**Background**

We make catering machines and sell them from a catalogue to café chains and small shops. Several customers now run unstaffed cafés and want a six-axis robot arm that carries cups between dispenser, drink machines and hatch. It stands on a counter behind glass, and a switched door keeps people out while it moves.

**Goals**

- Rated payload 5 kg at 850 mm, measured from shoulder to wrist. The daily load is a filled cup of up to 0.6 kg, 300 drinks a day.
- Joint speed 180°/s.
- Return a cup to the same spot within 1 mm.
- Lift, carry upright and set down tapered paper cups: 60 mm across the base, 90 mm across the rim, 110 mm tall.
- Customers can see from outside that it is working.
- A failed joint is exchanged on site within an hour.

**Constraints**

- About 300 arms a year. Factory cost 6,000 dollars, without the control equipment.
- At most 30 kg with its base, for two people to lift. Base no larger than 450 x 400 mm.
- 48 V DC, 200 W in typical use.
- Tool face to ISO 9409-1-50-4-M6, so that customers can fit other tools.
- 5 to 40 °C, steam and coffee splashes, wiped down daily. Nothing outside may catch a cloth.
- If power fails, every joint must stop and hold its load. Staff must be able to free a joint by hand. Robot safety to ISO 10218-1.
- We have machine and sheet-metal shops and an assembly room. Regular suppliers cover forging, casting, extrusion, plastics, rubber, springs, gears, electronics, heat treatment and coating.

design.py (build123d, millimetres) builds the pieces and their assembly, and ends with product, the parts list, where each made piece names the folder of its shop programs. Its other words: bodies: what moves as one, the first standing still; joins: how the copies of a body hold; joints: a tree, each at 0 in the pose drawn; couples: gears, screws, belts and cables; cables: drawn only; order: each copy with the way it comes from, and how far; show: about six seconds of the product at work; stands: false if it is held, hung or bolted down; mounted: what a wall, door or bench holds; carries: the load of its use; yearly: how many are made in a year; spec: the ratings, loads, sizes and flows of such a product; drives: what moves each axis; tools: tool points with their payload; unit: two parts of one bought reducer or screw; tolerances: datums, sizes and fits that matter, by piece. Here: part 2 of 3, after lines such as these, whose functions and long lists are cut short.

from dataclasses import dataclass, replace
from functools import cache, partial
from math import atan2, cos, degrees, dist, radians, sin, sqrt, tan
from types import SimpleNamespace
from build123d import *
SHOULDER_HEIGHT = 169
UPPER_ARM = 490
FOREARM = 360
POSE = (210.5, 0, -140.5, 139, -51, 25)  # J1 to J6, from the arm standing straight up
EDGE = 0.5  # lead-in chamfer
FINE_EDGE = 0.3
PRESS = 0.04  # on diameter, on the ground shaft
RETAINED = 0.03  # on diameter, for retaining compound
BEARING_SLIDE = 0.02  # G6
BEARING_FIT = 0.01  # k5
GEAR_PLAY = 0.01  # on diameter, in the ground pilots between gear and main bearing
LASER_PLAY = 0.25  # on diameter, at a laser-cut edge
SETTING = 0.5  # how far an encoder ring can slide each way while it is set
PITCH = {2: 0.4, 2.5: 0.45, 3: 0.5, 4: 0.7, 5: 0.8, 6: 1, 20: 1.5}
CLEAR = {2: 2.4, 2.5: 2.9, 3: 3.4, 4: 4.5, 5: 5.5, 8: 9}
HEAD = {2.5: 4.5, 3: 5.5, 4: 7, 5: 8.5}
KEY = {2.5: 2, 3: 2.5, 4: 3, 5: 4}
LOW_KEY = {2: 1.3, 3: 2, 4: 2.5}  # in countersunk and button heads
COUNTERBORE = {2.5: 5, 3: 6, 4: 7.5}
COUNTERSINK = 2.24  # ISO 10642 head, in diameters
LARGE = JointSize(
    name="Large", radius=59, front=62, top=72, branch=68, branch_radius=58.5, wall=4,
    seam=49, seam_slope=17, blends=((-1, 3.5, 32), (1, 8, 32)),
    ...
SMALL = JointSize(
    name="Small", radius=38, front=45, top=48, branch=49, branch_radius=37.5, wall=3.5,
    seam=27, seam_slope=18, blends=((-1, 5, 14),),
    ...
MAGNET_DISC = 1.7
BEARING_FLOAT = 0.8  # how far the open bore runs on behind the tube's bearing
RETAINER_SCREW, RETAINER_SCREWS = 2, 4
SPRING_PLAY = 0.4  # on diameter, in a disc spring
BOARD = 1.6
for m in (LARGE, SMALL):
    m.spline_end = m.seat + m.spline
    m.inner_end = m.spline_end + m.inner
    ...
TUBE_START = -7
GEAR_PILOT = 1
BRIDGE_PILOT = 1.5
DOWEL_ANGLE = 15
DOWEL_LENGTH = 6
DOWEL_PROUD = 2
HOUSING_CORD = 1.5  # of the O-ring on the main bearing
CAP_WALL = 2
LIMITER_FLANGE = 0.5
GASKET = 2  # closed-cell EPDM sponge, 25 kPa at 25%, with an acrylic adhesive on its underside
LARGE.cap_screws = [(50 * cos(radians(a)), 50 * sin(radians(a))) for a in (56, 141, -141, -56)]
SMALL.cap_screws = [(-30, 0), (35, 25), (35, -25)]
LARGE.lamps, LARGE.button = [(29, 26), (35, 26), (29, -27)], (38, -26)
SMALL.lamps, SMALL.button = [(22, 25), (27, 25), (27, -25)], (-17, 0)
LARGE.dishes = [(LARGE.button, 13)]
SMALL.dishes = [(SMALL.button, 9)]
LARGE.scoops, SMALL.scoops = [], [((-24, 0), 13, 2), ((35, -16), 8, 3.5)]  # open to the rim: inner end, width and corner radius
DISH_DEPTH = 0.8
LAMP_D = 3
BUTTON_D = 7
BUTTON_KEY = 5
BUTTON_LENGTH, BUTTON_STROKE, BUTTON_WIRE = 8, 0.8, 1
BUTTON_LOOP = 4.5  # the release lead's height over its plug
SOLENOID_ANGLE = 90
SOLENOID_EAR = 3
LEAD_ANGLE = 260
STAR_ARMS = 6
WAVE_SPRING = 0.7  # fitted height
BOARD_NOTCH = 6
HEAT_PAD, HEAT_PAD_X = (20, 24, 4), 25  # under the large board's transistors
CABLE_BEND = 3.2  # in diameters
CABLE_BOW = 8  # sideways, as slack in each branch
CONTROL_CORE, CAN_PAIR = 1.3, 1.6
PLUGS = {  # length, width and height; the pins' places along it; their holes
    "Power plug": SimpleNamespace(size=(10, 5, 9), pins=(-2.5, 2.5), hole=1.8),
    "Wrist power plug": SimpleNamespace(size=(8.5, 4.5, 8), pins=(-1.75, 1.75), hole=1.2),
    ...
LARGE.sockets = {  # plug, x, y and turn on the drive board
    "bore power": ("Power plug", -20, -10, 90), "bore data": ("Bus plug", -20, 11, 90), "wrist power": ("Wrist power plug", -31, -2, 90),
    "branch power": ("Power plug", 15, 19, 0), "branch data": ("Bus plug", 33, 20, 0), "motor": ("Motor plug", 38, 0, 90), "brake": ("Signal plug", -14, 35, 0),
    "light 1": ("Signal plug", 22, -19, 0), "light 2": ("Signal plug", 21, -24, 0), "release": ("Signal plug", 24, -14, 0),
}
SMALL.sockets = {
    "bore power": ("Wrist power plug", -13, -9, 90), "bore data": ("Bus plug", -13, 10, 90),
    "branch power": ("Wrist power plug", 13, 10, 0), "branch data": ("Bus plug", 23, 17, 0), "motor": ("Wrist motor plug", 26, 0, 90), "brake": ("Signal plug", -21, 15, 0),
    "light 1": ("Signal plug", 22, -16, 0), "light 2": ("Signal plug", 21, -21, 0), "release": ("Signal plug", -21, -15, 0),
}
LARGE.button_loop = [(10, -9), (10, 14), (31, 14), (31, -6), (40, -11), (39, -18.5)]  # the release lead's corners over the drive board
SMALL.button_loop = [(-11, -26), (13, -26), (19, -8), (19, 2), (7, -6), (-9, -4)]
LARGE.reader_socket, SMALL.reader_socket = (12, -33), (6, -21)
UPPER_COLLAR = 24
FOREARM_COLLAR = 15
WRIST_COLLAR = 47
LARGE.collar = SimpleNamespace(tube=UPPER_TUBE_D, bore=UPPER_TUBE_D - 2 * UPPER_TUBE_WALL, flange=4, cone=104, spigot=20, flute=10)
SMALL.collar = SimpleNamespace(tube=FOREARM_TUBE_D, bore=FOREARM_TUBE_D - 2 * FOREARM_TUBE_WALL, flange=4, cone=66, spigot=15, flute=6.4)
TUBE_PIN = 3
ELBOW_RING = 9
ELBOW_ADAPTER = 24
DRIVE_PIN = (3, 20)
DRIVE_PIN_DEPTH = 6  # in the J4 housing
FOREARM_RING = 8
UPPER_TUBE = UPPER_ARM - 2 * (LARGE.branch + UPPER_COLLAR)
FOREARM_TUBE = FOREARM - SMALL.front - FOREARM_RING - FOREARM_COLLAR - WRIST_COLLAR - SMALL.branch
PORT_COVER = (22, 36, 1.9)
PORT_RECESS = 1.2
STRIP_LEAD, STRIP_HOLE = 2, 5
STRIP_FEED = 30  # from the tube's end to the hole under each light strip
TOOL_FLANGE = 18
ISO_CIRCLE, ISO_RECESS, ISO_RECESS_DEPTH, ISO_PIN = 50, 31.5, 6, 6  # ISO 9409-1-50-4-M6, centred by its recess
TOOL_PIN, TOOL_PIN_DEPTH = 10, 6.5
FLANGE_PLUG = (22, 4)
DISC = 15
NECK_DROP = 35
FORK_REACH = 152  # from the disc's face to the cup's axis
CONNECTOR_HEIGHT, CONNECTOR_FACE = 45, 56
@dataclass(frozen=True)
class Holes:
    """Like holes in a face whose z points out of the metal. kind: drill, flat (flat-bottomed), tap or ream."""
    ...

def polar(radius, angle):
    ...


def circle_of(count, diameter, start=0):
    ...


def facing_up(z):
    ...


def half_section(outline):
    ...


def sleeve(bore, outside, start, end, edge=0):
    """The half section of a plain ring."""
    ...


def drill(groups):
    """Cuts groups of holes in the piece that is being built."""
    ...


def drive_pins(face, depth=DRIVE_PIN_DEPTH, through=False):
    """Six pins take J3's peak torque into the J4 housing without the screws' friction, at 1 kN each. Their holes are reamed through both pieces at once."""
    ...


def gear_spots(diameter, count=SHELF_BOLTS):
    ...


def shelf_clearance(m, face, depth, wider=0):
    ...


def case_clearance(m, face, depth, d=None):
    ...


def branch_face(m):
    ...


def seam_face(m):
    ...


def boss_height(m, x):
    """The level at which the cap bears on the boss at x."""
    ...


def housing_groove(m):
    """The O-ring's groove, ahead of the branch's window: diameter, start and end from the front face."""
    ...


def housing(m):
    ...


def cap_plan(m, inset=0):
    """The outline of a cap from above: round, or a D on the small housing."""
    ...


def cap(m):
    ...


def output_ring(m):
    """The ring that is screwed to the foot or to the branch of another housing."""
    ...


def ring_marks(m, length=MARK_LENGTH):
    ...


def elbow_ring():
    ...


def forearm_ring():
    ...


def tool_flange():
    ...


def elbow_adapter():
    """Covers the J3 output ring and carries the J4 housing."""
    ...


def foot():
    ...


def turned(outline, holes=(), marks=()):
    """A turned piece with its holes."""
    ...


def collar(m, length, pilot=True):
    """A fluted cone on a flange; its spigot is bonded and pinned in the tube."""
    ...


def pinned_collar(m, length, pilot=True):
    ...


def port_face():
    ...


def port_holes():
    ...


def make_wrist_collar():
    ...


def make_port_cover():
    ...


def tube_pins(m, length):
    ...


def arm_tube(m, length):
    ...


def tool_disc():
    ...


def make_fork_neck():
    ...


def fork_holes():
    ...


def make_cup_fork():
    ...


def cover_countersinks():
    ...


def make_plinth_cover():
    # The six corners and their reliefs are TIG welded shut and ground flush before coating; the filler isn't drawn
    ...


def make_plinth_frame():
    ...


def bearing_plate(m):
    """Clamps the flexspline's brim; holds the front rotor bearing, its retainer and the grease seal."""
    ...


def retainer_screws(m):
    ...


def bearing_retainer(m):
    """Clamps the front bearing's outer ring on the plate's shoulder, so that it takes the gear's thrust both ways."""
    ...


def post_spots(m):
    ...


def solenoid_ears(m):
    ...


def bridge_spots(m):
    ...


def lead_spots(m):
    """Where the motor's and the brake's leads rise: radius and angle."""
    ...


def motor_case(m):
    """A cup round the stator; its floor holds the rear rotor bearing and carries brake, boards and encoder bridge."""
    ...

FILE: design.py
def rotor_shaft_outline(m):
    nose, seat, shoulder, magnets, stop = m.shaft_nose, m.ball[0] + BEARING_FIT, m.ball[0] + 2.5, m.magnet_seat, m.rotor_bore + 2
    cam_end = m.spline_end - 1
    return [
        (m.shaft_bore, m.shaft_tip), (m.seal_land, m.shaft_tip, EDGE), (m.seal_land, m.shaft_start), (nose + PRESS, m.shaft_start + 0.3),
        (nose + PRESS, cam_end), (m.seal_track, cam_end, 0.2), (m.seal_track, m.front_ball - 1), (seat, m.front_ball - 0.5), (seat, m.retainer_start),
        (shoulder, m.retainer_start), (shoulder, m.stack_start - 2), (stop, m.stack_start - 2), (stop, m.stack_start), (magnets, m.stack_start), (magnets, m.stack_end),
        (shoulder, m.stack_end + 2), (shoulder, m.rear_ball), (seat, m.rear_ball), (seat, m.clutch_start, 0.2), (nose, m.clutch_start),
        (nose, m.shaft_end, FINE_EDGE), (m.shaft_bore, m.shaft_end),
    ]


def shaft_grooves(m):
    """For the front bearing's snap ring and the clutch's DIN 983 circlip: diameter, start and end."""
    return [(d, end - thickness - 0.1, end) for (d, _, thickness), end in ((m.snap_ring, m.front_ball), (m.clip, m.clip_end))]


def rotor_shaft(m):
    with BuildPart() as shaft:
        revolve(half_section(rotor_shaft_outline(m)), Axis.Z)
        for groove, start, end in shaft_grooves(m):
            revolve(half_section(sleeve(groove, m.ball[0] + 1, start, end)), Axis.Z, mode=Mode.SUBTRACT)
        with BuildSketch(facing_up(m.clutch_start)):
            with Locations(circle_of(2, m.flats + 4)):
                Rectangle(4, m.shaft_nose)
        extrude(amount=m.shaft_end - m.clutch_start, mode=Mode.SUBTRACT)
    return shaft.part


def bridge_outline(m):
    """A cup that is centred on the motor case. The output tube's bearing floats in its bore, which is open at both ends."""
    seat, boss = m.tube_ball[1] + BEARING_SLIDE, m.tube_ball[1] + 4
    start, end = m.case_end - BRIDGE_PILOT, m.tube_ball_end + BEARING_FLOAT
    hub = [(boss, m.bridge_end), (boss, end, FINE_EDGE), (seat, end, FINE_EDGE)] if m is SMALL else [(seat, m.bridge_end, FINE_EDGE)]
    return [
        (m.bridge_pilot, start, FINE_EDGE), (m.case_d, start, FINE_EDGE), (m.case_d, m.case_end + 2), (m.bridge_pilot, m.case_end + 4), (m.bridge_pilot, m.bridge_end, EDGE),
        *hub, (seat, m.tube_ball_start, FINE_EDGE), (m.bridge_bore, m.tube_ball_start), (m.bridge_bore, m.case_end), (m.bridge_pilot, m.case_end),
    ]


def bridge_screws(m):
    height = m.bridge_end - m.case_end
    sunk = height + m.case_wall - m.bridge_bolt_length
    return Holes("bridge screws", facing_up(m.bridge_end), bridge_spots(m), CLEAR[m.post], height, through=True, counterbore=(COUNTERBORE[m.post], sunk))


def encoder_bridge(m):
    """Steadies the output tube's far end, and leads the drive board's heat to the motor case."""
    with BuildPart() as bridge:
        revolve(half_section(bridge_outline(m)), Axis.Z)
        with BuildSketch():
            Rectangle(m.bearing_d, m.bridge_width)
        extrude(amount=m.driver, mode=Mode.INTERSECT)
        drill([bridge_screws(m)])
    return bridge.part


def output_tube(m):
    """Shields the cables from the rotor and brings the output angle back to the reading board."""
    return sleeve(m.tube_bore, m.tube_d - RETAINED, TUBE_START, m.tube_end, FINE_EDGE)


def star_plan(m):
    """The brake star turns freely on the shaft; only its two friction washers drive it."""
    root, tip, _ = m.star
    with BuildSketch() as plan:
        Circle(root)
        with PolarLocations(tip / 2, STAR_ARMS, SOLENOID_ANGLE + 180 / STAR_ARMS):
            Rectangle(tip, m.star_arm)
        fillet(plan.vertices(), 0.6)
        Circle((m.shaft_nose + LASER_PLAY) / 2, mode=Mode.SUBTRACT)
    return plan.sketch


def washer_plan(m):
    """A friction washer is keyed on the shaft's flats."""
    with BuildSketch() as bore:
        Circle((m.shaft_nose + LASER_PLAY) / 2)
        Rectangle(m.flats + LASER_PLAY, 2 * m.shaft_nose, mode=Mode.INTERSECT)
    with BuildSketch() as plan:
        Circle(m.star[0])
        add(bore.sketch, mode=Mode.SUBTRACT)
    return plan.sketch


def plate_of(plan, thickness):
    with BuildPart() as piece:
        extrude(plan, amount=thickness)
    return piece.part


def gasket_plan(m):
    with BuildSketch() as plan:
        add(cap_plan(m, 0.3))
        add(cap_plan(m, 3.4), mode=Mode.SUBTRACT)
    return plan.sketch.transform_geometry(Matrix([[1 / cos(radians(m.seam_slope)), 0, 0, 0], [0, 1, 0, 0], [0, 0, 1, 0]]))


def socket_pins(m, name):
    plug, x, y, turn = m.sockets[name]
    return [Vector(x, y) + polar(along, turn) for along in PLUGS[plug].pins]


def board_plan(m, drive):
    """The drive board, with ears under the lamps, or the reading board, waisted for the bridge's legs. Notches pass the motor and brake leads."""
    small = m.case_d / 2 - 0.5
    with BuildSketch() as plan:
        if drive:
            Circle(m.board_radius)
            for x, y in m.lamps:
                if dist((0, 0), (x, y)) > m.board_radius - 3:
                    RectangleRounded(x + 3, abs(y) + 3, 3, align=(Align.MIN, Align.MIN if y > 0 else Align.MAX))
            with Locations((1.3 - small, 0)):
                Rectangle(small - 1.3 + m.board_flat, 4 * m.board_radius, align=(Align.MIN, Align.CENTER), mode=Mode.INTERSECT)
        else:
            Circle(small)
            Rectangle(m.case_d, m.bridge_width + 2, mode=Mode.SUBTRACT)
            Circle(m.bridge_bore / 2 - 0.5)
            fillet(plan.vertices().filter_by(lambda v: abs(v.Y) > 1), 1)
        for radius, angle in lead_spots(m):
            with Locations(polar(radius + 10, angle)):
                SlotCenterToCenter(20, BOARD_NOTCH, rotation=angle, mode=Mode.SUBTRACT)
        Circle((m.tube_bore if drive else m.tube_d) / 2 + 1, mode=Mode.SUBTRACT)
        with Locations(post_spots(m)):
            Circle(m.post / 2 + 0.1, mode=Mode.SUBTRACT)
        for name, (plug, *_) in m.sockets.items():
            if drive and PLUGS[plug].hole > 1.5:
                with Locations(socket_pins(m, name)):
                    Circle(PLUGS[plug].hole / 2, mode=Mode.SUBTRACT)
    return plan.sketch


# ---- One function for each made piece ----
def make_foot():
    return turned(*foot())


def make_large_housing():
    return housing(LARGE)


def make_small_housing():
    return housing(SMALL)


def make_large_cap():
    return cap(LARGE)


def make_small_cap():
    return cap(SMALL)


def make_large_gasket():
    return plate_of(gasket_plan(LARGE), GASKET)


def make_small_gasket():
    return plate_of(gasket_plan(SMALL), GASKET)


def make_large_output_ring():
    return turned(*output_ring(LARGE), ring_marks(LARGE, LARGE.ring))


def make_small_output_ring():
    return turned(*output_ring(SMALL), ring_marks(SMALL, SMALL.ring))


def make_large_output_tube():
    return turned(output_tube(LARGE))


def make_small_output_tube():
    return turned(output_tube(SMALL))


def make_large_bearing_plate():
    return turned(*bearing_plate(LARGE))


def make_small_bearing_plate():
    return turned(*bearing_plate(SMALL))


def make_large_bearing_retainer():
    return bearing_retainer(LARGE)


def make_small_bearing_retainer():
    return bearing_retainer(SMALL)


def make_large_motor_case():
    return turned(*motor_case(LARGE))


def make_small_motor_case():
    return turned(*motor_case(SMALL))


def make_large_rotor_shaft():
    return rotor_shaft(LARGE)


def make_small_rotor_shaft():
    return rotor_shaft(SMALL)


def make_large_brake_star():
    return plate_of(star_plan(LARGE), LARGE.star[2])


def make_small_brake_star():
    return plate_of(star_plan(SMALL), SMALL.star[2])


def make_large_friction_washer():
    return plate_of(washer_plan(LARGE), LARGE.washer)


def make_small_friction_washer():
    return plate_of(washer_plan(SMALL), SMALL.washer)


def make_large_encoder_bridge():
    return encoder_bridge(LARGE)


def make_small_encoder_bridge():
    return encoder_bridge(SMALL)


def make_large_reading_board():
    return plate_of(board_plan(LARGE, drive=False), BOARD)


def make_small_reading_board():
    return plate_of(board_plan(SMALL, drive=False), BOARD)


def make_large_drive_board():
    return plate_of(board_plan(LARGE, drive=True), BOARD)


def make_small_drive_board():
    return plate_of(board_plan(SMALL, drive=True), BOARD)


def make_upper_arm_collar():
    return pinned_collar(LARGE, UPPER_COLLAR)


def make_upper_arm_tube():
    return turned(*arm_tube(LARGE, UPPER_TUBE))


def make_elbow_output_ring():
    return turned(*elbow_ring())


def make_elbow_adapter():
    return turned(*elbow_adapter(), ring_marks(LARGE))


def make_forearm_output_ring():
    return turned(*forearm_ring(), ring_marks(SMALL, FOREARM_RING))


def make_forearm_collar():
    return pinned_collar(SMALL, FOREARM_COLLAR, pilot=False)


def make_forearm_tube():
    return turned(*arm_tube(SMALL, FOREARM_TUBE))


def make_tool_flange():
    return turned(*tool_flange(), ring_marks(SMALL))


def make_tool_disc():
    return turned(*tool_disc())


# ---- Bought units ----
def make_rigid_ring(m):
    """It is centred in the output ring at one end and in the inner race at the other."""
    end = m.spline_end + GEAR_PILOT
    screws = Holes("gear screws", facing_up(end), gear_spots(m.spline_circle, m.spline_bolts), CLEAR[m.bolt], end - m.seat, through=True)
    return turned(sleeve(m.cup_d + 0.2, m.spline_d, m.seat, end, FINE_EDGE), [screws])


def make_flexspline(m):
    """Its brim is centred in the outer race's rim."""
    inside, web = m.cup_d - 1.4, m.outer_end + 0.2
    spigot, step = m.bearing_d - 2 * GEAR_PILOT - GEAR_PLAY, m.outer_end + GEAR_PILOT + 0.2
    outline = [
        (inside, m.shaft_start), (m.cup_d, m.shaft_start), (m.cup_d, web), (m.brim_bore, web), (m.brim_bore, m.outer_end), (spigot, m.outer_end, FINE_EDGE), (spigot, step), (m.bearing_d, step),
        (m.bearing_d, m.brim_end), (m.brim_bore, m.brim_end, FINE_EDGE), (m.brim_bore, web + 0.7), (inside, web + 0.7),
    ]
    return turned(outline, [shelf_clearance(m, facing_up(m.brim_end), m.brim), case_clearance(m, facing_up(m.brim_end), m.brim)])


def make_wave_generator(m):
    """The cam in its thin ball bearing."""
    outside, start, end, ball = m.cup_d - 1.5, m.shaft_start, m.spline_end - 1, m.cup_d / 12
    track = outside - 2 - ball
    with BuildPart() as cam:
        revolve(half_section(sleeve(m.shaft_nose, outside, start, end, 0.15)), Axis.Z)
        for z in (start, end - 1.5):
            revolve(half_section(sleeve(track - ball, track + ball, z, z + 1.5)), Axis.Z, mode=Mode.SUBTRACT)
    return cam.part


def raceway(m, play):
    middle, d = (m.spline_end + m.inner_end) / 2, m.race_d + play
    return [(d, middle - m.roller / 2), (d + m.roller, middle), (d, middle + m.roller / 2)]


def race_screws(m):
    return Holes("gear screws", facing_up(m.inner_end), gear_spots(m.spline_circle, m.spline_bolts), CLEAR[m.bolt], m.inner, through=True, counterbore=(COUNTERBORE[m.bolt], 7))


def make_inner_race(m):
    bore, outside, recess, floor = m.cup_d + 1, m.race_d - 0.06, m.spline_d + GEAR_PLAY, m.spline_end + GEAR_PILOT
    outline = [(bore, floor), (recess, floor), (recess, m.spline_end), (outside, m.spline_end), *raceway(m, -0.06), (outside, m.inner_end), (bore, m.inner_end)]
    return turned(outline, [race_screws(m)])


def race_threads(m):
    face = facing_up(m.outer_end)
    return [Holes("housing", face, gear_spots(m.shelf_circle), m.shelf_bolt, 9.5, "flat"), Holes("case", face, circle_of(2, m.shelf_circle, 90), m.case_bolt, 7, "flat")]


def make_outer_race(m):
    seal, floor = m.seal[1], m.outer_start + m.seal[2] + 0.5
    recess, rim = m.bearing_d - 2 * GEAR_PILOT, m.outer_end + GEAR_PILOT
    outline = [
        (seal, m.outer_start), (m.bearing_d, m.outer_start, FINE_EDGE), (m.bearing_d, rim, FINE_EDGE), (recess, rim), (recess, m.outer_end),
        (m.race_d, m.outer_end), *raceway(m, 0)[::-1], (m.race_d, floor), (seal, floor),
    ]
    return turned(outline, race_threads(m))


def make_lip_seal(bore, outside, width):
    """The lip is drawn free, a little under its shaft."""
    return turned([(bore + 0.6, 0), (outside, 0), (outside, width), (outside - 2, width), (outside - 2, 1), (bore + 2.4, 1), (bore + 1.4, width - 0.3), (bore - 0.3, width - 0.8)])


def ball_track(width, d):
    middle = width / 2
    return [(d, middle - 0.8), (d - 0.8, middle - 0.4), (d - 0.8, middle + 0.4), (d, middle + 0.8)]


def make_ball_inner(size, inner):
    outline = sleeve(size[0], inner, 0, size[2], FINE_EDGE)
    return turned(outline[:2] + ball_track(size[2], inner) + outline[2:])


def make_ball_outer(size, inner):
    _, outside, width = size
    shield, land = inner + 0.06, outside - 3
    return turned([(shield, 0.3), (land, 0.3), (land, 0), (outside, 0, FINE_EDGE), (outside, width, FINE_EDGE), (land, width), (land, width - 0.3), (shield, width - 0.3), *ball_track(width, shield)[::-1]])


def make_clutch_spring(m):
    """One of two disc springs that meet on their outer rims, as fitted."""
    thickness, fitted, _ = m.clutch_spring
    bore, outside = m.shaft_nose + SPRING_PLAY, 2 * m.star[0]
    return turned([(bore, 0), (outside, fitted - thickness), (outside, fitted), (bore, thickness)])


def make_lining(m):
    return turned(sleeve(m.shaft_nose + 1, 2 * m.star[0], 0, m.lining))


def make_clutch_shim(m):
    outside, thickness = m.shim
    return turned(sleeve(m.shaft_nose + 0.1, outside, 0, thickness))


def make_circlip(bore, outside, thickness):
    with BuildSketch() as plan:
        Circle(outside / 2)  # over its lugs, if it has any
        Circle(bore / 2, mode=Mode.SUBTRACT)
        Rectangle(2, outside, align=(Align.CENTER, Align.MIN), mode=Mode.SUBTRACT)
    return plate_of(plan.sketch, thickness)


def make_wave_spring(m):
    return turned(sleeve(m.ball[1] - 5, m.ball[1] - 0.8, 0, WAVE_SPRING))  # three waves, 1.5 high when free, drawn flat as fitted


def make_stator(m):
    coil = (m.stator_d - m.stator_bore) / 2 - 3
    with BuildPart() as stator:
        revolve(half_section(sleeve(m.stator_bore, m.stator_d, m.stack_start, m.stack_end, FINE_EDGE)), Axis.Z)
        with BuildSketch(facing_up(m.stator_start)):
            with PolarLocations((m.stator_bore + coil) / 2 + 0.6, 12):
                RectangleRounded(coil, m.stator_bore / 4.2, 2)
        extrude(amount=m.stator)
    return stator.part


def make_magnet_rotor(m):
    return turned(sleeve(m.rotor_bore, m.stator_bore - 1, m.stack_start, m.stack_end, FINE_EDGE))


def plunger_outline(m, play=0, stroke=0):
    tip, d = m.star[1] + 0.6, m.plunger + play
    head = m.star[1] + m.solenoid[0] - 6
    return [(0, tip), (d, tip), (d, head - stroke), (d + 2, head - stroke), (d + 2, head + 5), (0, head + 5)]


def plunger_axis(m):
    return Pos(0, 0, m.star_start + m.star[2] / 2) * Rot(0, 90, 0)


def make_solenoid(m):
    length, width, height = m.solenoid
    ears = solenoid_ears(m)
    with BuildPart() as solenoid:
        with Locations((m.star[1] + 1, 0, m.case_end)):
            Box(length, width, height, align=(Align.MIN, Align.CENTER, Align.MIN))
        with BuildSketch(facing_up(m.case_end)):
            with Locations((ears[0][0], 0)):
                SlotCenterToCenter(2 * ears[0][1], 6, rotation=90)
            with Locations(ears):
                Circle(CLEAR[m.post] / 2, mode=Mode.SUBTRACT)
        extrude(amount=SOLENOID_EAR)
        add(plunger_axis(m) * turned(plunger_outline(m, 0.1, m.stroke)), mode=Mode.SUBTRACT)
    return solenoid.part


def make_plunger(m):
    return turned(plunger_outline(m))


def make_motor_magnet(m):
    """Its tracks face the reading board's underside. It slides on the shaft, and is bonded while a gauge across the four long posts holds it square at its height."""
    bore, hub = m.shaft_nose + RETAINED, m.shaft_nose + 5
    start, back = m.clip_end + SETTING, m.magnet_end - MAGNET_DISC
    return turned([(bore, start, FINE_EDGE), (hub, start), (hub, back), (m.magnet_d, back), (m.magnet_d, m.magnet_end), (bore, m.magnet_end)])


def make_output_magnet(m):
    """Its tracks face the reading board's top. It slides on the tube, and is bonded while it lies on a forked gauge on that board. Its hub carries the tube's bearing."""
    back, shoulder, seat = m.output_magnet + MAGNET_DISC, m.tube_ball[0] + 1.6, m.tube_ball[0] - RETAINED
    return turned([
        (m.tube_d, m.output_magnet, FINE_EDGE), (m.magnet_d, m.output_magnet), (m.magnet_d, back), (shoulder, back), (shoulder, m.tube_ball_start), (seat, m.tube_ball_start),
        (seat, m.tube_ball_end, FINE_EDGE), (m.tube_d, m.tube_ball_end, FINE_EDGE),
    ])


def make_heat_pad():
    with BuildPart() as pad:
        Box(*HEAT_PAD, align=(Align.CENTER, Align.CENTER, Align.MIN))
    return pad.part


def post_threads(m, length):
    return [{"male": True, "d": m.post, "pitch": PITCH[m.post], "from": [0, 0, 0], "to": [0, 0, -m.post - 2]}, {"male": False, "d": m.post, "pitch": PITCH[m.post], "from": [0, 0, length], "to": [0, 0, length - 2 * m.post]}]


def make_post(m, length):
    with BuildPart() as post:
        with BuildSketch():
            RegularPolygon(HEAD[m.post] / 2, 6, major_radius=False)
        extrude(amount=length)
        Cylinder(m.post / 2, m.post + 2, align=(Align.CENTER, Align.CENTER, Align.MAX))
        drill([Holes("thread", facing_up(length), [(0, 0)], m.post, 2 * m.post, "flat")])
    return post.part


def make_plug(length, width, height):
    """A keyed socket with its plug pushed home."""
    with BuildPart() as plug:
        with BuildSketch() as plan:
            Rectangle(length, width)
            chamfer(plan.vertices().group_by(Axis.Y)[-1], 0.8)
        extrude(amount=0.6 * height)
        Box(length - 1.6, width - 1.6, height, align=(Align.CENTER, Align.CENTER, Align.MIN))
    return plug.part


def strands(m):
    """The loose strands of the bus: 48 V, 0 V, standby and the CAN pair in a square, and the brake rail beside them."""
    half = m.power_d / 2 + 0.3
    rows = (
        ("red", "power", 0, m.power_d, -1, -1), ("black", "power", -1, m.power_d, 1, -1),
        ("yellow", "data", 0, CONTROL_CORE, -1, 1), ("blue", "data", 2, CAN_PAIR, 1, 1), ("purple", "data", -1, CONTROL_CORE, 0, 2.3),
    )
    return [SimpleNamespace(colour=colour, kind=kind, pin=pin, d=d, x=x * half, y=y * half) for colour, kind, pin, d, x, y in rows]


def make_cable_grip(m, cables):
    """Holds the strands in the drive board, so that their twist and pull don't reach the plugs."""
    neck, start, end = m.tube_bore + 2, -1.5, BOARD + 3
    outline = [(0, start), (neck, start), (neck + 1.2, 0), (neck, 0), (neck, BOARD), (neck + 2, BOARD), (neck + 2, end, EDGE), (0, end)]
    return turned(outline, [Holes(s.colour, facing_up(end), [(s.x, s.y)], s.d, end - start, through=True) for s in strands(cables)])  # without its slit


def make_cable_sleeve(m):
    bore, neck, rim = m.tube_bore - 2, m.tube_bore + 0.3, m.tube_bore + 5
    return turned([(bore, -1, EDGE), (rim, -1), (rim, 0), (neck, 0), (neck, 7, FINE_EDGE), (bore, 7)])  # without its slit


def make_o_ring(bore, cord):
    with BuildPart() as ring:
        Torus((bore + cord) / 2, cord / 2)
    return ring.part


def make_cap_sleeve(m):
    """Takes the screw's force down to the boss; its flange holds the cap against the gasket alone."""
    (shank, flange), bore, end = m.limiter, CLEAR[m.cap_bolt], CAP_WALL + LIMITER_FLANGE
    return turned([(bore, 0), (shank, 0, 0.1), (shank, CAP_WALL), (flange, CAP_WALL), (flange, end), (bore, end)])  # without its knurl


def make_light_pipe(m):
    shank, head = LAMP_D - 0.15, LAMP_D + 0.4
    return turned([(0, -m.pipe), (shank, -m.pipe, FINE_EDGE), (shank, 0), (head, 0), (head, 0.3, 0.2), (0, 0.3)])


def key_outline(play=0, stroke=0):
    d = BUTTON_KEY + play
    return [(d, 0.5), (d, -3), (d + 0.8, -3), (d + 0.8, -4 - stroke), (0, -4 - stroke)]


def make_release_button():
    barrel, wall = BUTTON_D - 0.1, CAP_WALL - DISH_DEPTH
    outside = [(barrel, -BUTTON_LENGTH, EDGE), (barrel, -wall - 2), (BUTTON_D + 0.7, -wall), (barrel, -wall), (barrel, 0), (BUTTON_D + 1.5, 0), (BUTTON_D + 0.5, 0.5)]
    return turned([(0, -BUTTON_LENGTH), *outside, *key_outline(0.1, BUTTON_STROKE)])


def make_release_key():
    return turned([(0, 0.5), *key_outline()])


def make_lead_grommet(m):
    bore, rim, start, end = 2.4 * m.lead_d, m.lead_hole + 1.5, m.rear_ball, m.case_end
    outline = [(bore, start - 1), (rim, start - 1, 0.7), (rim, start), (m.lead_hole, start), (m.lead_hole, end), (rim, end), (rim, end + 1, FINE_EDGE), (bore, end + 1)]
    return turned(outline)  # without its slit


def make_flange_plug():
    return turned(sleeve(0, FLANGE_PLUG[0], 0, FLANGE_PLUG[1], EDGE))


def make_base_connector():
    with BuildPart() as connector:
        revolve(half_section([(0, -8), (20, -8, EDGE), (20, 0), (23, 0), (23, 22, EDGE), (19, 22), (19, 10), (0, 10)]), Axis.Z)
        with BuildSketch():
            RegularPolygon(12, 6, major_radius=False)
        extrude(amount=8)
        with BuildSketch(facing_up(10)):
            with PolarLocations(5.5, 6):
                Circle(1)
        extrude(amount=8)
    return connector.part


def make_dowel(d, length):
    return turned(sleeve(0, d, 0, length, FINE_EDGE))


def screw_of(head, d, length, key):
    top = head[-1][1]
    with BuildPart() as screw:
        revolve(half_section([(0, -length), (d, -length, 0.12 * d), *head]), Axis.Z)
        with BuildSketch(facing_up(top)):
            RegularPolygon(key / 2, 6, major_radius=False)
        extrude(amount=-0.45 * d, mode=Mode.SUBTRACT)
    return screw.part


def make_cap_screw(d, length):
    return screw_of([(d, 0), (HEAD[d], 0), (HEAD[d], d, 0.1 * d), (0, d)], d, length, KEY[d])


def make_sunk_screw(d, length):
    return screw_of([(d, (1 - COUNTERSINK) * d / 2), (COUNTERSINK * d, 0), (0, 0)], d, length, LOW_KEY[d])


def make_button_screw(d, length):
    return screw_of([(d, 0), (1.9 * d, 0), (1.9 * d, 0.08 * d), (1.72 * d, 0.22 * d), (0.78 * d, 0.55 * d), (0, 0.55 * d)], d, length, LOW_KEY[d])


# ---- Where the joints stand ----
SIZE = {1: LARGE, 2: LARGE, 3: LARGE, 4: SMALL, 5: SMALL, 6: SMALL}
FLIP = Rot(180, 0, 0)
HOUSING, STACK, OUTPUT, BRANCH = {}, {}, {}, {}  # a housing; its front face; the same turned with the output; its branch face


def set_joint(j, at, turn):
    HOUSING[j] = at
    STACK[j] = at * Pos(0, 0, -SIZE[j].front)
    OUTPUT[j] = STACK[j] * Rot(0, 0, turn)
    BRANCH[j] = at * branch_face(SIZE[j]).location

ON_BRANCH = branch_face(SMALL).location.inverse()
set_joint(1, Pos(0, 0, SHOULDER_HEIGHT) * Rot(0, 0, POSE[0]), -POSE[0])
set_joint(2, BRANCH[1] * Pos(0, 0, LARGE.ring + LARGE.front) * Rot(0, 0, POSE[1]), -POSE[1])
set_joint(3, HOUSING[2] * Pos(UPPER_ARM, 0, 0) * Rot(0, 0, 180), POSE[2])
set_joint(4, OUTPUT[3] * Pos(0, 0, -ELBOW_ADAPTER) * ON_BRANCH, POSE[3])
set_joint(5, OUTPUT[4] * Pos(0, 0, SMALL.front + SMALL.branch - FOREARM) * ON_BRANCH, POSE[4])
set_joint(6, OUTPUT[5] * Pos(0, 0, -SMALL.ring) * ON_BRANCH, POSE[5])
UPPER_TUBE_AT = BRANCH[2] * Pos(0, 0, UPPER_COLLAR)
FOREARM_AT = OUTPUT[4] * Pos(0, 0, -FOREARM_RING) * FLIP
FOREARM_TUBE_AT = BRANCH[5] * Pos(0, 0, WRIST_COLLAR)
PORT_AT = BRANCH[5] * port_face().location
TOOL_AT = OUTPUT[6] * Pos(0, 0, -TOOL_FLANGE) * FLIP
NECK_AT = TOOL_AT * Pos(0, 0, DISC) * Rot(0, -90, 0)
FORK_AT = NECK_AT * Pos(FORK_REACH, -NECK_DROP, 0) * Rot(-90, 0, 0)

# ---- Every copy, its body and the order of assembly ----
LINKS = ["base", "shoulder", "upper arm", "elbow", "forearm", "wrist", "hand"]
PLACES, BODIES, JOINS, KEY_COPIES = {}, {link: [] for link in LINKS}, [], {}
UP, DOWN = (0, 0, 1), (0, 0, -1)


def housing_link(j):
    return LINKS[j if j < 3 else j - 1]


def output_link(j):
    return LINKS[j - 1 if j < 3 else j]


def point(frame, *at):
    return [round(v, 4) for v in (frame * Pos(*at)).position]


def direction(frame, way=UP):
    return [round(v, 7) for v in (frame * Pos(*way)).position - frame.position]


def place(piece, at, body):
    """Adds a copy of a piece and gives its name."""
    PLACES.setdefault(piece, []).append(at)
    BODIES.setdefault(body, []).append(f"{piece}-{len(PLACES[piece])}")
    return BODIES[body][-1]


def put(what, frame, way=UP, travel=130):
    return {"put": [what] if isinstance(what, str) else what, "from": direction(frame, way), "travel": travel}


def group(name, first, steps):
    return {"group": name, "steps": [{"put": [first] if isinstance(first, str) else first}, *steps]}


def screwed(piece, frame, holes, body):
    """Places a screw in each of the holes and gives the step that drives them."""
    return put([place(piece, frame * seat, body) for seat in holes.seats()], frame * holes.face.location, travel=90)


def dowelled(m, frame, host, body, way=1):
    """Presses the dowel that clocks the next piece into a face whose z points outward."""
    dowel = place(f"Dowel {m.dowel}x{DOWEL_LENGTH}", frame * Pos(*polar(m.bolt_circle / 2, way * DOWEL_ANGLE), DOWEL_PROUD - DOWEL_LENGTH), body)
    JOINS.append([dowel, host, "press"])  # m6 in H7 and shut in between two blind holes, drawn at its nominal size
    return put(dowel, frame, travel=20)


def sleeved(j, ring, mouth):
    """Lines the mouth of an output ring, where the cables leave it."""
    liner = place(f"{SIZE[j].name} cable sleeve", OUTPUT[j] * Pos(0, 0, -mouth), output_link(j))
    JOINS.append([liner, ring, "press"])
    return put(liner, OUTPUT[j], DOWN, 20)


def joint_part(j, name, frame, body, z=0):
    return place(f"{SIZE[j].name} {name}", frame * Pos(0, 0, z), body)


SHELLS = {j: joint_part(j, "housing", HOUSING[j], housing_link(j)) for j in SIZE}


def slip_clutch(j, shaft):
    """Places the brake star, its friction washers, disc springs, shim and circlip on a rotor shaft. Gives the steps, and two copies that rub."""
    m, at, fast, part = SIZE[j], STACK[j], f"J{j} rotor", partial(joint_part, j)
    star, sides = part("brake star", at, f"J{j} star", m.star_start), []
    for seat in (at * Pos(0, 0, m.clutch_start), at * Pos(0, 0, m.clutch_end) * FLIP):
        face = washer = part("friction washer", seat, fast)
        if m.lining:
            face = part("friction lining", seat, fast, m.washer)
            JOINS.append([face, washer, "glue"])
            sides.append([group(f"lined {washer}", washer, [put(face, seat)]), put(f"@lined {washer}", at)])
        else:
            sides.append([put(washer, at)])
    discs = [part("clutch spring", seat, fast) for seat in (at * Pos(0, 0, m.clutch_end), at * Pos(0, 0, m.shim_start) * FLIP)]
    shim, clip = part("clutch shim", at, fast, m.shim_start), part("circlip", at, fast, m.clip_start)
    JOINS.append([clip, shaft, "snap"])
    return [*sides[0], put(star, at), *sides[1], *[put(copy, at) for copy in (*discs, shim, clip)]], [face, star]


def cartridge(j, ring):
    """Places gear, motor, brake and encoders on a joint's output ring, and gives the steps. All of it passes into the housing as one."""
    m, at, out, part = SIZE[j], STACK[j], OUTPUT[j], partial(joint_part, j)
    fixed, moved, fast = housing_link(j), output_link(j), f"J{j} rotor"
    tube, rigid, inner, output_magnet = (part(name, out, moved) for name in ("output tube", "rigid ring", "inner race", "output encoder ring"))
    outer, flex, plate, case, stator, bridge = (part(name, at, fixed) for name in ("outer race", "flexspline", "bearing plate", "motor case", "stator", "encoder bridge"))
    shaft, rotor, cam, motor_magnet = (part(name, at, fast) for name in ("rotor shaft", "magnet rotor", "wave generator", "motor encoder ring"))
    seal, nose_seal = part("output seal", at, fixed, m.outer_start + 0.5), part("nose seal", out, moved, m.seal_floor)
    grease_seal = part("grease seal", at * Pos(0, 0, m.hub_start + m.grease_seal[2]) * FLIP, fixed)  # every lip faces the gear's grease
    front, rear = ([part("bearing inner ring", at, fast, z), part("bearing outer ring", at, fixed, z)] for z in (m.front_ball, m.rear_ball))
    steady = [part(f"tube bearing {name} ring", at, body, m.tube_ball_start) for name, body in (("inner", moved), ("outer", fixed))]
    spring, snap_ring = part("wave washer", at, fixed, m.spring_start), part("snap ring", at, fast, m.front_ball - m.snap_ring[2])
    retainer = part("bearing retainer", at, fixed, m.retainer_start)
    clutch, rubbing = slip_clutch(j, shaft)
    brake = at * Rot(0, 0, SOLENOID_ANGLE)
    solenoid, plunger = part("brake solenoid", brake, fixed), part("brake plunger", brake * plunger_axis(m), f"J{j} brake")
    reader, header = part("reading board", at, fixed, m.reader), part("board connector", at * Pos(*m.reader_socket), fixed, m.reader + BOARD)
    long_posts, short_posts = ([part(name, at * Pos(*spot), fixed, z) for spot in post_spots(m)] for name, z in (("long post", m.case_end), ("short post", m.reader + BOARD)))
    grommet = part("lead grommet", at * Pos(*polar(m.lead_radius, LEAD_ANGLE)), fixed)
    KEY_COPIES[j] = SimpleNamespace(motor=[stator, rotor], gear=[cam, flex if j < 3 else rigid], brake=[solenoid, plunger], clutch=rubbing, bridge=bridge)
    # A lip seal's rubber jacket is sold 0.2 over its bore, and is drawn at its nominal size
    pressed = [(nose_seal, ring), (seal, outer), (grease_seal, plate), (cam, shaft), (front[0], shaft), (rear[0], shaft), (front[1], plate)]
    # Stator and magnets are bonded for good. Both encoder rings and the thin bearing's inner ring sit on a medium retaining compound, and can be pulled.
    glued = [(tube, ring), (stator, case), (rotor, shaft), (motor_magnet, shaft), (output_magnet, tube), (steady[0], output_magnet)]
    JOINS.extend([*pair, "press"] for pair in pressed)
    JOINS.extend([*pair, "glue"] for pair in glued)
    JOINS.extend([[header, reader, "solder"], [grommet, case, "snap"], [snap_ring, shaft, "snap"]])
    return [
        put(nose_seal, at), put(tube, at), put(rigid, at),
        group(f"J{j} main bearing", [outer, inner], [put(seal, at, DOWN)]), put(f"@J{j} main bearing", at),
        screwed(f"Screw M{m.bolt}x{m.spline_bolt_length}", out, race_screws(m), moved), put(flex, at),
        group(f"J{j} bearing plate", plate, [put(grease_seal, at, DOWN)]),
        group(f"J{j} shaft", shaft, [
            put(front, at, DOWN), put(snap_ring, at, DOWN), put(f"@J{j} bearing plate", at, DOWN), put(retainer, at),
            screwed(f"Sunk screw M{RETAINER_SCREW}x5", at * Pos(0, 0, m.retainer_start), retainer_screws(m), fixed), put(rotor, at), put(rear, at), put(cam, at, DOWN),
        ]),
        put(f"@J{j} shaft", at),
        put(spring, at), group(f"J{j} motor", case, [put(stator, at, DOWN), put(grommet, at)]), put(f"@J{j} motor", at),
        screwed(f"Screw M{m.case_bolt}x{m.case_bolt_length}", at, case_clearance(m, facing_up(m.shelf_start), m.plate), fixed),
        *clutch, put(long_posts, at), put([solenoid, plunger], at),
        put([place(f"Screw M{m.post}x8", brake * Pos(*ear, m.case_end + SOLENOID_EAR), fixed) for ear in solenoid_ears(m)], at),
        put(motor_magnet, at), group(f"J{j} reading board", reader, [put(header, at)]), put(f"@J{j} reading board", at), put(short_posts, at),
        group(f"J{j} output encoder", output_magnet, [put(steady, at)]), put(f"@J{j} output encoder", at),
        put(bridge, at), screwed(f"Screw M{m.post}x{m.bridge_bolt_length}", at, bridge_screws(m), fixed),
    ]


def sealed(j):
    """On the bench: lays the O-ring in a housing's mouth, and sticks the self-adhesive gasket on its bare seam, flush with the outside."""
    m, body = SIZE[j], housing_link(j)
    _, start, end = housing_groove(m)
    seam = HOUSING[j] * seam_face(m).location
    gasket = joint_part(j, "gasket", seam, body)
    JOINS.append([gasket, SHELLS[j], "glue"])
    return [put(joint_part(j, "housing seal", STACK[j], body, (start + end) / 2), STACK[j], DOWN, 20), put(gasket, seam, travel=50)]


def housed(j):
    """Screws a housing to its cartridge, and puts the drive board on."""
    m, at, body, part = SIZE[j], STACK[j], housing_link(j), partial(joint_part, j)
    steps = [screwed(f"Screw M{m.shelf_bolt}x{m.shelf_bolt_length}", at, shelf_clearance(m, facing_up(m.shelf_end), m.shelf), body)]
    if m is LARGE:
        pad = place("Heat pad", at * Pos(HEAT_PAD_X, 0, m.bridge_end), body)
        JOINS.append([pad, KEY_COPIES[j].bridge, "glue"])
        steps.append(put(pad, at, travel=50))
    driver = part("drive board", at, body, m.driver)
    # The board connector's upper half is soldered to the drive board, and each plug pulls out of its socket; each pair is one piece
    fitted = [place("Terminator plug" if (j, name) == (6, "bore data") else plug, at * Pos(x, y, m.driver + BOARD) * Rot(0, 0, turn), body) for name, (plug, x, y, turn) in m.sockets.items()]
    JOINS.extend([plug, driver, "solder"] for plug in fitted)
    if j < 6:
        fitted.append(place(f"{'Elbow' if j == 3 else m.name} cable grip", at * Pos(0, 0, m.driver), body))
        JOINS.append([fitted[-1], driver, "snap"])
    screws = [place(f"Screw M{m.post}x6", at * Pos(*spot, m.driver + BOARD), body) for spot in post_spots(m)]
    return [*steps, group(f"J{j} drive board", driver, [put(fitted, at)]), put(f"@J{j} drive board", at, travel=50), put(screws, at, travel=50)]


def capped(j):
    """Closes a joint, once all its leads are plugged in."""
    m, at, body, part = SIZE[j], HOUSING[j], housing_link(j), partial(joint_part, j)
    lid, bosses = part("cap", at, body), [at * Pos(x, y, boss_height(m, x)) for x, y in m.cap_screws]
    sleeves = [part("cap sleeve", boss, body) for boss in bosses]
    pipes = [part("light pipe", at * Pos(*spot), body, m.top) for spot in m.lamps]
    KEY_COPIES[j].button = button = [place(name, at * Pos(*m.button, m.top - DISH_DEPTH), owner) for name, owner in (("Release button", body), ("Release key", f"J{j} release"))]
    JOINS.extend([*[[pipe, lid, "glue"] for pipe in pipes], *[[bush, lid, "press"] for bush in sleeves], [button[0], lid, "snap"]])
    screws = [place(f"Screw M{m.cap_bolt}x8", boss * Pos(0, 0, CAP_WALL + LIMITER_FLANGE), body) for boss in bosses]
    return [group(f"J{j} cap", lid, [put(sleeves, at), put(pipes, at), put(button, at)]), put(f"@J{j} cap", at, travel=50), put(screws, at, travel=50)]


def module_on(j, host, first):
    """A joint's module: its cartridge on the foot or the bare housing that it works against."""
    m, body = SIZE[j], output_link(j)
    ring = place(f"{m.name} output ring", OUTPUT[j], body)
    return group(f"J{j} module", host, [
        *first, dowelled(m, OUTPUT[j] * Pos(0, 0, -m.ring), host, body), group(f"J{j} ring", ring, [sleeved(j, ring, m.ring + m.pilot_depth)]), put(f"@J{j} ring", OUTPUT[j]),
        screwed(f"Sunk screw M{m.bolt}x{m.bolt_length}", OUTPUT[j], output_ring(m)[1][0], body), *cartridge(j, ring),
    ])


def build_base():
    here = Location()
    frame, stand, cover = (place(name, here, "base") for name in ("Plinth frame", "Foot", "Plinth cover"))
    connector = place("Base connector", foot()[1][1].face.location, "base")
    return [
        module_on(1, stand, [put(connector, here, (0, 1, 0))]), {"put": ["@J1 module"]}, put(frame, here, travel=230), put(cover, here, travel=230),
        *[screwed("Sunk screw M3x6", here, holes, "base") for holes in cover_countersinks()],
        module_on(2, SHELLS[1], sealed(1)), put("@J2 module", STACK[1]), *housed(1),
        group("J2 housing", SHELLS[2], sealed(2)), put("@J2 housing", STACK[2]), *housed(2),
    ]


def screwed_from_side(piece, frame, holes, body, lift=50):
    """Screws that come in from the side, then down their flutes or counterbores."""
    face = frame * holes.face.location
    paths = [[direction(face, (0, 0, lift)), direction(face, (x / 2, y / 2, 0))] for x, y in holes.spots]
    return [{"put": [place(piece, frame * seat, body)], "path": path} for seat, path in zip(holes.seats(), paths)]


def bonded_tube(link, m, length, at, near, far):
    """A tube on its two collars; pins clock them while the epoxy cures, and stay in."""
    body = link.lower()
    tube = place(f"{link} tube", at, body)
    JOINS.extend([tube, end, "glue"] for end in (near, far))
    steps = [put(tube, at), put(far, at)]
    for holes in tube_pins(m, length):
        pins = [place(f"Dowel {TUBE_PIN}x{DOWEL_LENGTH}", at * seat, body) for seat in holes.seats(DOWEL_LENGTH + 0.1)]
        JOINS.extend([pin, end, "press"] for pin, end in zip(pins, (near, far)))
        steps.append(put(pins, at * holes.face.location, travel=20))
    return group(f"{body} tube", near, steps)


def build_upper_arm():
    body, screws = "upper arm", collar(LARGE, UPPER_COLLAR)[1][0]
    lower, upper = (place("Upper arm collar", BRANCH[j], body) for j in (2, 3))
    return [
        bonded_tube("Upper arm", LARGE, UPPER_TUBE, UPPER_TUBE_AT, lower, upper),
        dowelled(LARGE, BRANCH[2], SHELLS[2], body), put("@upper arm tube", BRANCH[2]), *screwed_from_side("Sunk screw M4x12", BRANCH[2], screws, body),
        group("J3 housing", SHELLS[3], [*sealed(3), dowelled(LARGE, BRANCH[3], SHELLS[3], body)]),
        put("@J3 housing", BRANCH[2]), *screwed_from_side("Sunk screw M4x12", BRANCH[3], screws, body),
    ]


def build_elbow():
    """The J3 module, the adapter with the J4 housing, and the J4 module."""
    body, holes = "elbow", elbow_adapter()[1]
    roll, adapter, ring = place("Forearm output ring", OUTPUT[4], "forearm"), place("Elbow adapter", OUTPUT[3], body), place("Elbow output ring", OUTPUT[3], body)
    pins = [place("Dowel {}x{}".format(*DRIVE_PIN), HOUSING[4] * seat, body) for seat in drive_pins(branch_face(SMALL)).seats(DRIVE_PIN_DEPTH)]
    JOINS.extend([pin, SHELLS[4], "press"] for pin in pins)  # m6 in H7, drawn at their nominal size
    roll_dowel = dowelled(SMALL, FOREARM_AT, roll, "forearm")
    return [
        group("J3 module", ring, [sleeved(3, ring, ELBOW_RING), dowelled(LARGE, OUTPUT[3] * Pos(0, 0, -ELBOW_RING) * FLIP, ring, body, -1), *cartridge(3, ring)]),
        put("@J3 module", STACK[3], DOWN), *housed(3),
        # With the adapter screwed tight, the six pin holes are drilled out and reamed H7 through both pieces, and blown clean. The two are then pinned, and stay a pair.
        group("J4 housing", SHELLS[4], [
            dowelled(SMALL, BRANCH[4], SHELLS[4], body), put(adapter, BRANCH[4]), screwed("Screw M3x16", OUTPUT[3], holes[1], body), put(pins, BRANCH[4], travel=40), *sealed(4),
        ]),
        put("@J4 housing", OUTPUT[3], DOWN), *screwed_from_side("Screw M4x16", OUTPUT[3], holes[0], body, 21.2),
        group("J4 module", roll, [sleeved(4, roll, FOREARM_RING + SMALL.pilot_depth), roll_dowel, *cartridge(4, roll)]),
        put("@J4 module", STACK[4], DOWN, 90), *housed(4),
    ]


def build_forearm():
    body, screws = "forearm", collar(SMALL, WRIST_COLLAR)[1][0]
    near, far = place("Forearm collar", FOREARM_AT, body), place("Wrist collar", BRANCH[5], body)
    return [
        bonded_tube("Forearm", SMALL, FOREARM_TUBE, FOREARM_TUBE_AT, far, near),
        put("@forearm tube", FOREARM_AT, travel=30), *screwed_from_side("Screw M3x8", FOREARM_AT, screws, body),
        group("J5 housing", SHELLS[5], [*sealed(5), dowelled(SMALL, BRANCH[5], SHELLS[5], body)]),
        put("@J5 housing", FOREARM_AT, travel=30), *screwed_from_side("Screw M3x8", BRANCH[5], screws, body),
    ]


def build_wrist():
    flange, plug = place("Tool flange", OUTPUT[6], "hand"), place("Flange plug", OUTPUT[6] * Pos(0, 0, ISO_RECESS_DEPTH - TOOL_FLANGE), "hand")
    JOINS.append([plug, flange, "press"])
    return [
        module_on(5, SHELLS[6], sealed(6)), put("@J5 module", STACK[5], DOWN, 90), *housed(5),
        group("J6 module", flange, [put(plug, TOOL_AT), *cartridge(6, flange)]), put("@J6 module", STACK[6], DOWN, 90), *housed(6),
    ]


def build_covers():
    """The light strips are plugged in and the harness is tested before the caps and the port are shut."""
    steps, body = [], "forearm"
    for link, at in (("Upper arm", UPPER_TUBE_AT), ("Forearm", FOREARM_TUBE_AT)):
        for turn in (0, 180):
            strip = place(f"{link} light strip", at * Rot(0, 0, turn), link.lower())
            JOINS.append([strip, f"{link} tube-1", "glue"])
            steps.append(put(strip, at * Rot(0, 0, turn), (1, 0, 0), 15))
    return [
        *steps, *[step for j in SIZE for step in capped(j)],
        put(place("Port ring", PORT_AT * Pos(0, 0, -PORT_RECESS / 2), body), PORT_AT, travel=30), put(place("Port cover", PORT_AT, body), PORT_AT, travel=30),
        put([place("Button screw M3x5", BRANCH[5] * seat, body) for seat in port_holes()[0].seats(-PORT_COVER[2])], PORT_AT, travel=30),
    ]


def build_cup_holder():
    holes = tool_disc()[1]
    disc, neck, fork = place("Tool disc", TOOL_AT, "hand"), place("Fork neck", NECK_AT, "hand"), place("Cup fork", FORK_AT, "hand")
    pin = place(f"Dowel {ISO_PIN}x{TOOL_PIN}", TOOL_AT * Pos(0, ISO_CIRCLE / 2, -TOOL_PIN_DEPTH), "hand")
    JOINS.append([pin, "Tool flange-1", "press"])
    holder = group("cup holder", disc, [put(neck, TOOL_AT), screwed("Screw M4x16", TOOL_AT, holes[1], "hand"), put(fork, TOOL_AT), screwed("Screw M4x20", FORK_AT, fork_holes()[0], "hand")])
    return [put(pin, TOOL_AT), holder, put("@cup holder", TOOL_AT), screwed("Screw M4x16", TOOL_AT, holes[0], "hand")]


ORDER = build_base() + build_upper_arm() + build_elbow() + build_forearm() + build_wrist() + build_covers() + build_cup_holder()


# ---- Cable ways: each is a list of (body, corner) ----
def cable(d, colour, corners):
    """Runs a cable through corners, rounding each to a little over three diameters."""
    through, spots = [], [Vector(p) for _, p in corners]
    ways = [(b - a).normalized() for a, b in zip(spots, spots[1:])]
    for (body, _), spot, before, after in zip(corners, spots, ways[:1] + ways, ways + ways[-1:]):
        turn = before.get_angle(after)
        reach = CABLE_BEND * d * tan(radians(turn / 2))
        ends = [(spot - before * reach, before), (spot + after * reach, after)] if turn > 20 else [(spot, (before + after).normalized())]
        through += [[body, [round(v, 2) for v in at], [round(v, 4) for v in way]] for at, way in ends]
    return {"d": d, "finish": f"{colour} plastic", "through": through}


def plug_top(m, socket):
    return m.driver + BOARD + PLUGS[m.sockets[socket][0]].size[2]


def arch(j, socket, d, x, y, pin=None):
    """From a plug on the drive board, or one of its pins, up and over to x, y."""
    m = SIZE[j]
    start = m.sockets[socket][1:3] if pin is None else tuple(socket_pins(m, socket)[pin])[:2]
    top = plug_top(m, socket)
    crown = top + CABLE_BEND * d + 0.3
    return [(housing_link(j), point(STACK[j], *p)) for p in ((*start, top), (*start, crown), (x, y, crown))]


def through_bore(j, s):
    socket = "wrist power" if (j, s.kind) == (3, "power") else f"bore {s.kind}"
    return arch(j, socket, s.d, s.x, s.y, s.pin) + [(housing_link(j), point(STACK[j], s.x, s.y, SIZE[j].tube_end)), (output_link(j), point(OUTPUT[j], s.x, s.y, 0))]


def through_branch(j, socket, d, bow, y, z, pin=None):
    """Down past the drive board's edge, bowed to one side, and out of the branch at y, z."""
    m, body = SIZE[j], housing_link(j)
    x = m.drop + z
    return arch(j, socket, d, x, bow + y, pin) + [(body, point(HOUSING[j], *p)) for p in ((x, bow + y, m.driver - m.front), (x, y, z), (m.branch, y, z))]


def bus(thick, thin):
    """The six sections of one strand, from the base connector to the J6 board."""

    def branch(j, s, side=-1):
        return through_branch(j, f"branch {s.kind}", s.d, CABLE_BOW, side * s.y, s.x, s.pin)

    inlet = [("base", (thick.x, y, CONNECTOR_HEIGHT + thick.y)) for y in (CONNECTOR_FACE - 8, thick.y)]
    sections = [
        (thick, inlet + through_bore(1, thick)[::-1]),
        (thick, branch(1, thick) + through_bore(2, thick)[::-1]),
        (thick, branch(2, thick) + branch(3, thick, 1)[::-1]),
        *[(thin, through_bore(j, thin) + branch(j + 1, thin)[::-1]) for j in (3, 4, 5)],
    ]
    return [cable(s.d, s.colour, corners) for s, corners in sections]


def button_wire(j, side):
    """A loose loop over the drive board, which lets the cap be lifted 100 mm and its plug be reached."""
    m = SIZE[j]
    plan = [Vector(p) for p in (m.sockets["release"][1:3], *m.button_loop, m.button)]
    ways = [(b - a).normalized() for a, b in zip(plan, plan[1:])]
    beside = [(a + b).cross(Vector(UP)) / (1 + a.dot(b)) for a, b in zip(ways[:1] + ways, ways + ways[-1:])]
    plug, *loop, button = (p + way * 0.55 * BUTTON_WIRE * side for p, way in zip(plan, beside))
    start, end, bend = plug_top(m, "release"), m.front + m.top - DISH_DEPTH - BUTTON_LENGTH, CABLE_BEND * BUTTON_WIRE + 0.1
    high = start + BUTTON_LOOP
    low = min(end - bend, high - 2 * bend)
    way = [(plug, start), *[(p, high) for p in (plug, *loop)], (loop[-1], low), (button, low), (button, end)]
    return cable(BUTTON_WIRE, "grey", [(housing_link(j), point(STACK[j], p.X, p.Y, z)) for p, z in way])


def joint_leads(j):
    m, body = SIZE[j], housing_link(j)
    motor, brake = (polar(*spot) for spot in lead_spots(m))
    cores = [(motor[0] + x, motor[1] + y) for x, y in circle_of(3, 1.3 * m.lead_d, -60)]
    return [
        *[button_wire(j, side) for side in (1, -1)],
        *[cable(m.lead_d, "orange", arch(j, "motor", m.lead_d, *core, pin) + [(body, point(STACK[j], *core, m.stator_start + m.stator))]) for pin, core in enumerate(cores)],
        cable(STRIP_LEAD, "brown", arch(j, "brake", STRIP_LEAD, *brake) + [(body, point(STACK[j], *brake, m.case_end + m.solenoid[2]))]),
    ]


def strip_leads(j, tube):
    m, body, leads = SIZE[j], housing_link(j), []
    for socket, side in (("light 1", 1), ("light 2", -1)):
        way = through_branch(j, socket, STRIP_LEAD, 0, -m.drop / 4 - 1.5 * (1 - side), 0)
        way += [(body, point(tube, side * x, 0, z)) for x, z in ((8, 0), (8, STRIP_FEED), (m.collar.tube / 2, STRIP_FEED))]
        leads.append(cable(STRIP_LEAD, "white", way))
    return leads


def copies(piece, shape):
    return [at * shape for at in PLACES[piece]]


if __name__ == "__main__":
    assembly = Compound(children=[
        *copies("Plinth frame", make_plinth_frame()),  # Plinth frame
        *copies("Plinth cover", make_plinth_cover()),  # Plinth cover
        *copies("Foot", make_foot()),  # Foot
        *copies("Large housing", make_large_housing()),  # Large housing
        *copies("Small housing", make_small_housing()),  # Small housing
        *copies("Large cap", make_large_cap()),  # Large cap
        *copies("Small cap", make_small_cap()),  # Small cap
        *copies("Large gasket", make_large_gasket()),  # Large gasket
        *copies("Small gasket", make_small_gasket()),  # Small gasket
        *copies("Large output ring", make_large_output_ring()),  # Large output ring
        *copies("Small output ring", make_small_output_ring()),  # Small output ring
        *copies("Large output tube", make_large_output_tube()),  # Large output tube
        *copies("Small output tube", make_small_output_tube()),  # Small output tube
        *copies("Large bearing plate", make_large_bearing_plate()),  # Large bearing plate
        *copies("Small bearing plate", make_small_bearing_plate()),  # Small bearing plate
        *copies("Large bearing retainer", make_large_bearing_retainer()),  # Large bearing retainer
        *copies("Small bearing retainer", make_small_bearing_retainer()),  # Small bearing retainer
        *copies("Large motor case", make_large_motor_case()),  # Large motor case
        *copies("Small motor case", make_small_motor_case()),  # Small motor case
        *copies("Large rotor shaft", make_large_rotor_shaft()),  # Large rotor shaft
        *copies("Small rotor shaft", make_small_rotor_shaft()),  # Small rotor shaft
        *copies("Large brake star", make_large_brake_star()),  # Large brake star
        *copies("Small brake star", make_small_brake_star()),  # Small brake star
        *copies("Large friction washer", make_large_friction_washer()),  # Large friction washer
        *copies("Small friction washer", make_small_friction_washer()),  # Small friction washer
        *copies("Large encoder bridge", make_large_encoder_bridge()),  # Large encoder bridge
        *copies("Small encoder bridge", make_small_encoder_bridge()),  # Small encoder bridge
        *copies("Large reading board", make_large_reading_board()),  # Large reading board
        *copies("Small reading board", make_small_reading_board()),  # Small reading board
        *copies("Large drive board", make_large_drive_board()),  # Large drive board
        *copies("Small drive board", make_small_drive_board()),  # Small drive board
        *copies("Upper arm collar", make_upper_arm_collar()),  # Upper arm collar
        *copies("Upper arm tube", make_upper_arm_tube()),  # Upper arm tube
        *copies("Elbow output ring", make_elbow_output_ring()),  # Elbow output ring
        *copies("Elbow adapter", make_elbow_adapter()),  # Elbow adapter
        *copies("Forearm output ring", make_forearm_output_ring()),  # Forearm output ring
        *copies("Forearm collar", make_forearm_collar()),  # Forearm collar
        *copies("Forearm tube", make_forearm_tube()),  # Forearm tube
        *copies("Wrist collar", make_wrist_collar()),  # Wrist collar
        *copies("Port cover", make_port_cover()),  # Port cover
        *copies("Tool flange", make_tool_flange()),  # Tool flange
        *copies("Tool disc", make_tool_disc()),  # Tool disc
        *copies("Fork neck", make_fork_neck()),  # Fork neck
        *copies("Cup fork", make_cup_fork()),  # Cup fork
        *copies("Large rigid ring", make_rigid_ring(LARGE)),  # Large rigid ring
        *copies("Small rigid ring", make_rigid_ring(SMALL)),  # Small rigid ring
        *copies("Large flexspline", make_flexspline(LARGE)),  # Large flexspline
        *copies("Small flexspline", make_flexspline(SMALL)),  # Small flexspline
        *copies("Large wave generator", make_wave_generator(LARGE)),  # Large wave generator
        *copies("Small wave generator", make_wave_generator(SMALL)),  # Small wave generator
        *copies("Large inner race", make_inner_race(LARGE)),  # Large inner race
        *copies("Small inner race", make_inner_race(SMALL)),  # Small inner race
        *copies("Large outer race", make_outer_race(LARGE)),  # Large outer race
        *copies("Small outer race", make_outer_race(SMALL)),  # Small outer race
        *copies("Large stator", make_stator(LARGE)),  # Large stator
        *copies("Small stator", make_stator(SMALL)),  # Small stator
        *copies("Large magnet rotor", make_magnet_rotor(LARGE)),  # Large magnet rotor
        *copies("Small magnet rotor", make_magnet_rotor(SMALL)),  # Small magnet rotor
        *copies("Large cable sleeve", make_cable_sleeve(LARGE)),  # Large cable sleeve
        *copies("Small cable sleeve", make_cable_sleeve(SMALL)),  # Small cable sleeve
        *copies("Large lead grommet", make_lead_grommet(LARGE)),  # Large lead grommet
        *copies("Small lead grommet", make_lead_grommet(SMALL)),  # Small lead grommet
        *copies("Large light pipe", make_light_pipe(LARGE)),  # Large light pipe
        *copies("Small light pipe", make_light_pipe(SMALL)),  # Small light pipe
        *copies("Large output seal", make_lip_seal(*LARGE.seal)),  # Large output seal
        *copies("Small output seal", make_lip_seal(*SMALL.seal)),  # Small output seal
        *copies("Large grease seal", make_lip_seal(*LARGE.grease_seal)),  # Large grease seal
        *copies("Small grease seal", make_lip_seal(*SMALL.grease_seal)),  # Small grease seal
        *copies("Large nose seal", make_lip_seal(*LARGE.nose_seal)),  # Large nose seal
        *copies("Small nose seal", make_lip_seal(*SMALL.nose_seal)),  # Small nose seal
        *copies("Large cable grip", make_cable_grip(LARGE, LARGE)),  # Large cable grip
        *copies("Small cable grip", make_cable_grip(SMALL, SMALL)),  # Small cable grip
        *copies("Large bearing inner ring", make_ball_inner(LARGE.ball, LARGE.ball_inner)),  # Large bearing inner ring
        *copies("Small bearing inner ring", make_ball_inner(SMALL.ball, SMALL.ball_inner)),  # Small bearing inner ring
        *copies("Large bearing outer ring", make_ball_outer(LARGE.ball, LARGE.ball_inner)),  # Large bearing outer ring
        *copies("Small bearing outer ring", make_ball_outer(SMALL.ball, SMALL.ball_inner)),  # Small bearing outer ring
        *copies("Large tube bearing inner ring", make_ball_inner(LARGE.tube_ball, LARGE.tube_ball_inner)),  # Large tube bearing inner ring
        *copies("Small tube bearing inner ring", make_ball_inner(SMALL.tube_ball, SMALL.tube_ball_inner)),  # Small tube bearing inner ring
        *copies("Large tube bearing outer ring", make_ball_outer(LARGE.tube_ball, LARGE.tube_ball_inner)),  # Large tube bearing outer ring
        *copies("Small tube bearing outer ring", make_ball_outer(SMALL.tube_ball, SMALL.tube_ball_inner)),  # Small tube bearing outer ring
        *copies("Large clutch spring", make_clutch_spring(LARGE)),  # Large clutch spring
        *copies("Small clutch spring", make_clutch_spring(SMALL)),  # Small clutch spring
        *copies("Large friction lining", make_lining(LARGE)),  # Large friction lining
        *copies("Large clutch shim", make_clutch_shim(LARGE)),  # Large clutch shim
        *copies("Small clutch shim", make_clutch_shim(SMALL)),  # Small clutch shim
        *copies("Large circlip", make_circlip(*LARGE.clip)),  # Large circlip
        *copies("Small circlip", make_circlip(*SMALL.clip)),  # Small circlip
        *copies("Large snap ring", make_circlip(*LARGE.snap_ring)),  # Large snap ring
        *copies("Small snap ring", make_circlip(*SMALL.snap_ring)),  # Small snap ring
        *copies("Large cap sleeve", make_cap_sleeve(LARGE)),  # Large cap sleeve
        *copies("Small cap sleeve", make_cap_sleeve(SMALL)),  # Small cap sleeve
        *copies("Large housing seal", make_o_ring(LARGE.bearing_d, HOUSING_CORD)),  # Large housing seal
        *copies("Small housing seal", make_o_ring(SMALL.bearing_d, HOUSING_CORD)),  # Small housing seal
        *copies("Large wave washer", make_wave_spring(LARGE)),  # Large wave washer
        *copies("Small wave washer", make_wave_spring(SMALL)),  # Small wave washer
        *copies("Large brake solenoid", make_solenoid(LARGE)),  # Large brake solenoid
        *copies("Small brake solenoid", make_solenoid(SMALL)),  # Small brake solenoid
        *copies("Large brake plunger", make_plunger(LARGE)),  # Large brake plunger
        *copies("Small brake plunger", make_plunger(SMALL)),  # Small brake plunger
        *copies("Large motor encoder ring", make_motor_magnet(LARGE)),  # Large motor encoder ring
        *copies("Small motor encoder ring", make_motor_magnet(SMALL)),  # Small motor encoder ring
        *copies("Large output encoder ring", make_output_magnet(LARGE)),  # Large output encoder ring
        *copies("Small output encoder ring", make_output_magnet(SMALL)),  # Small output encoder ring
        *copies("Large long post", make_post(LARGE, LARGE.posts[0])),  # Large long post
        *copies("Small long post", make_post(SMALL, SMALL.posts[0])),  # Small long post
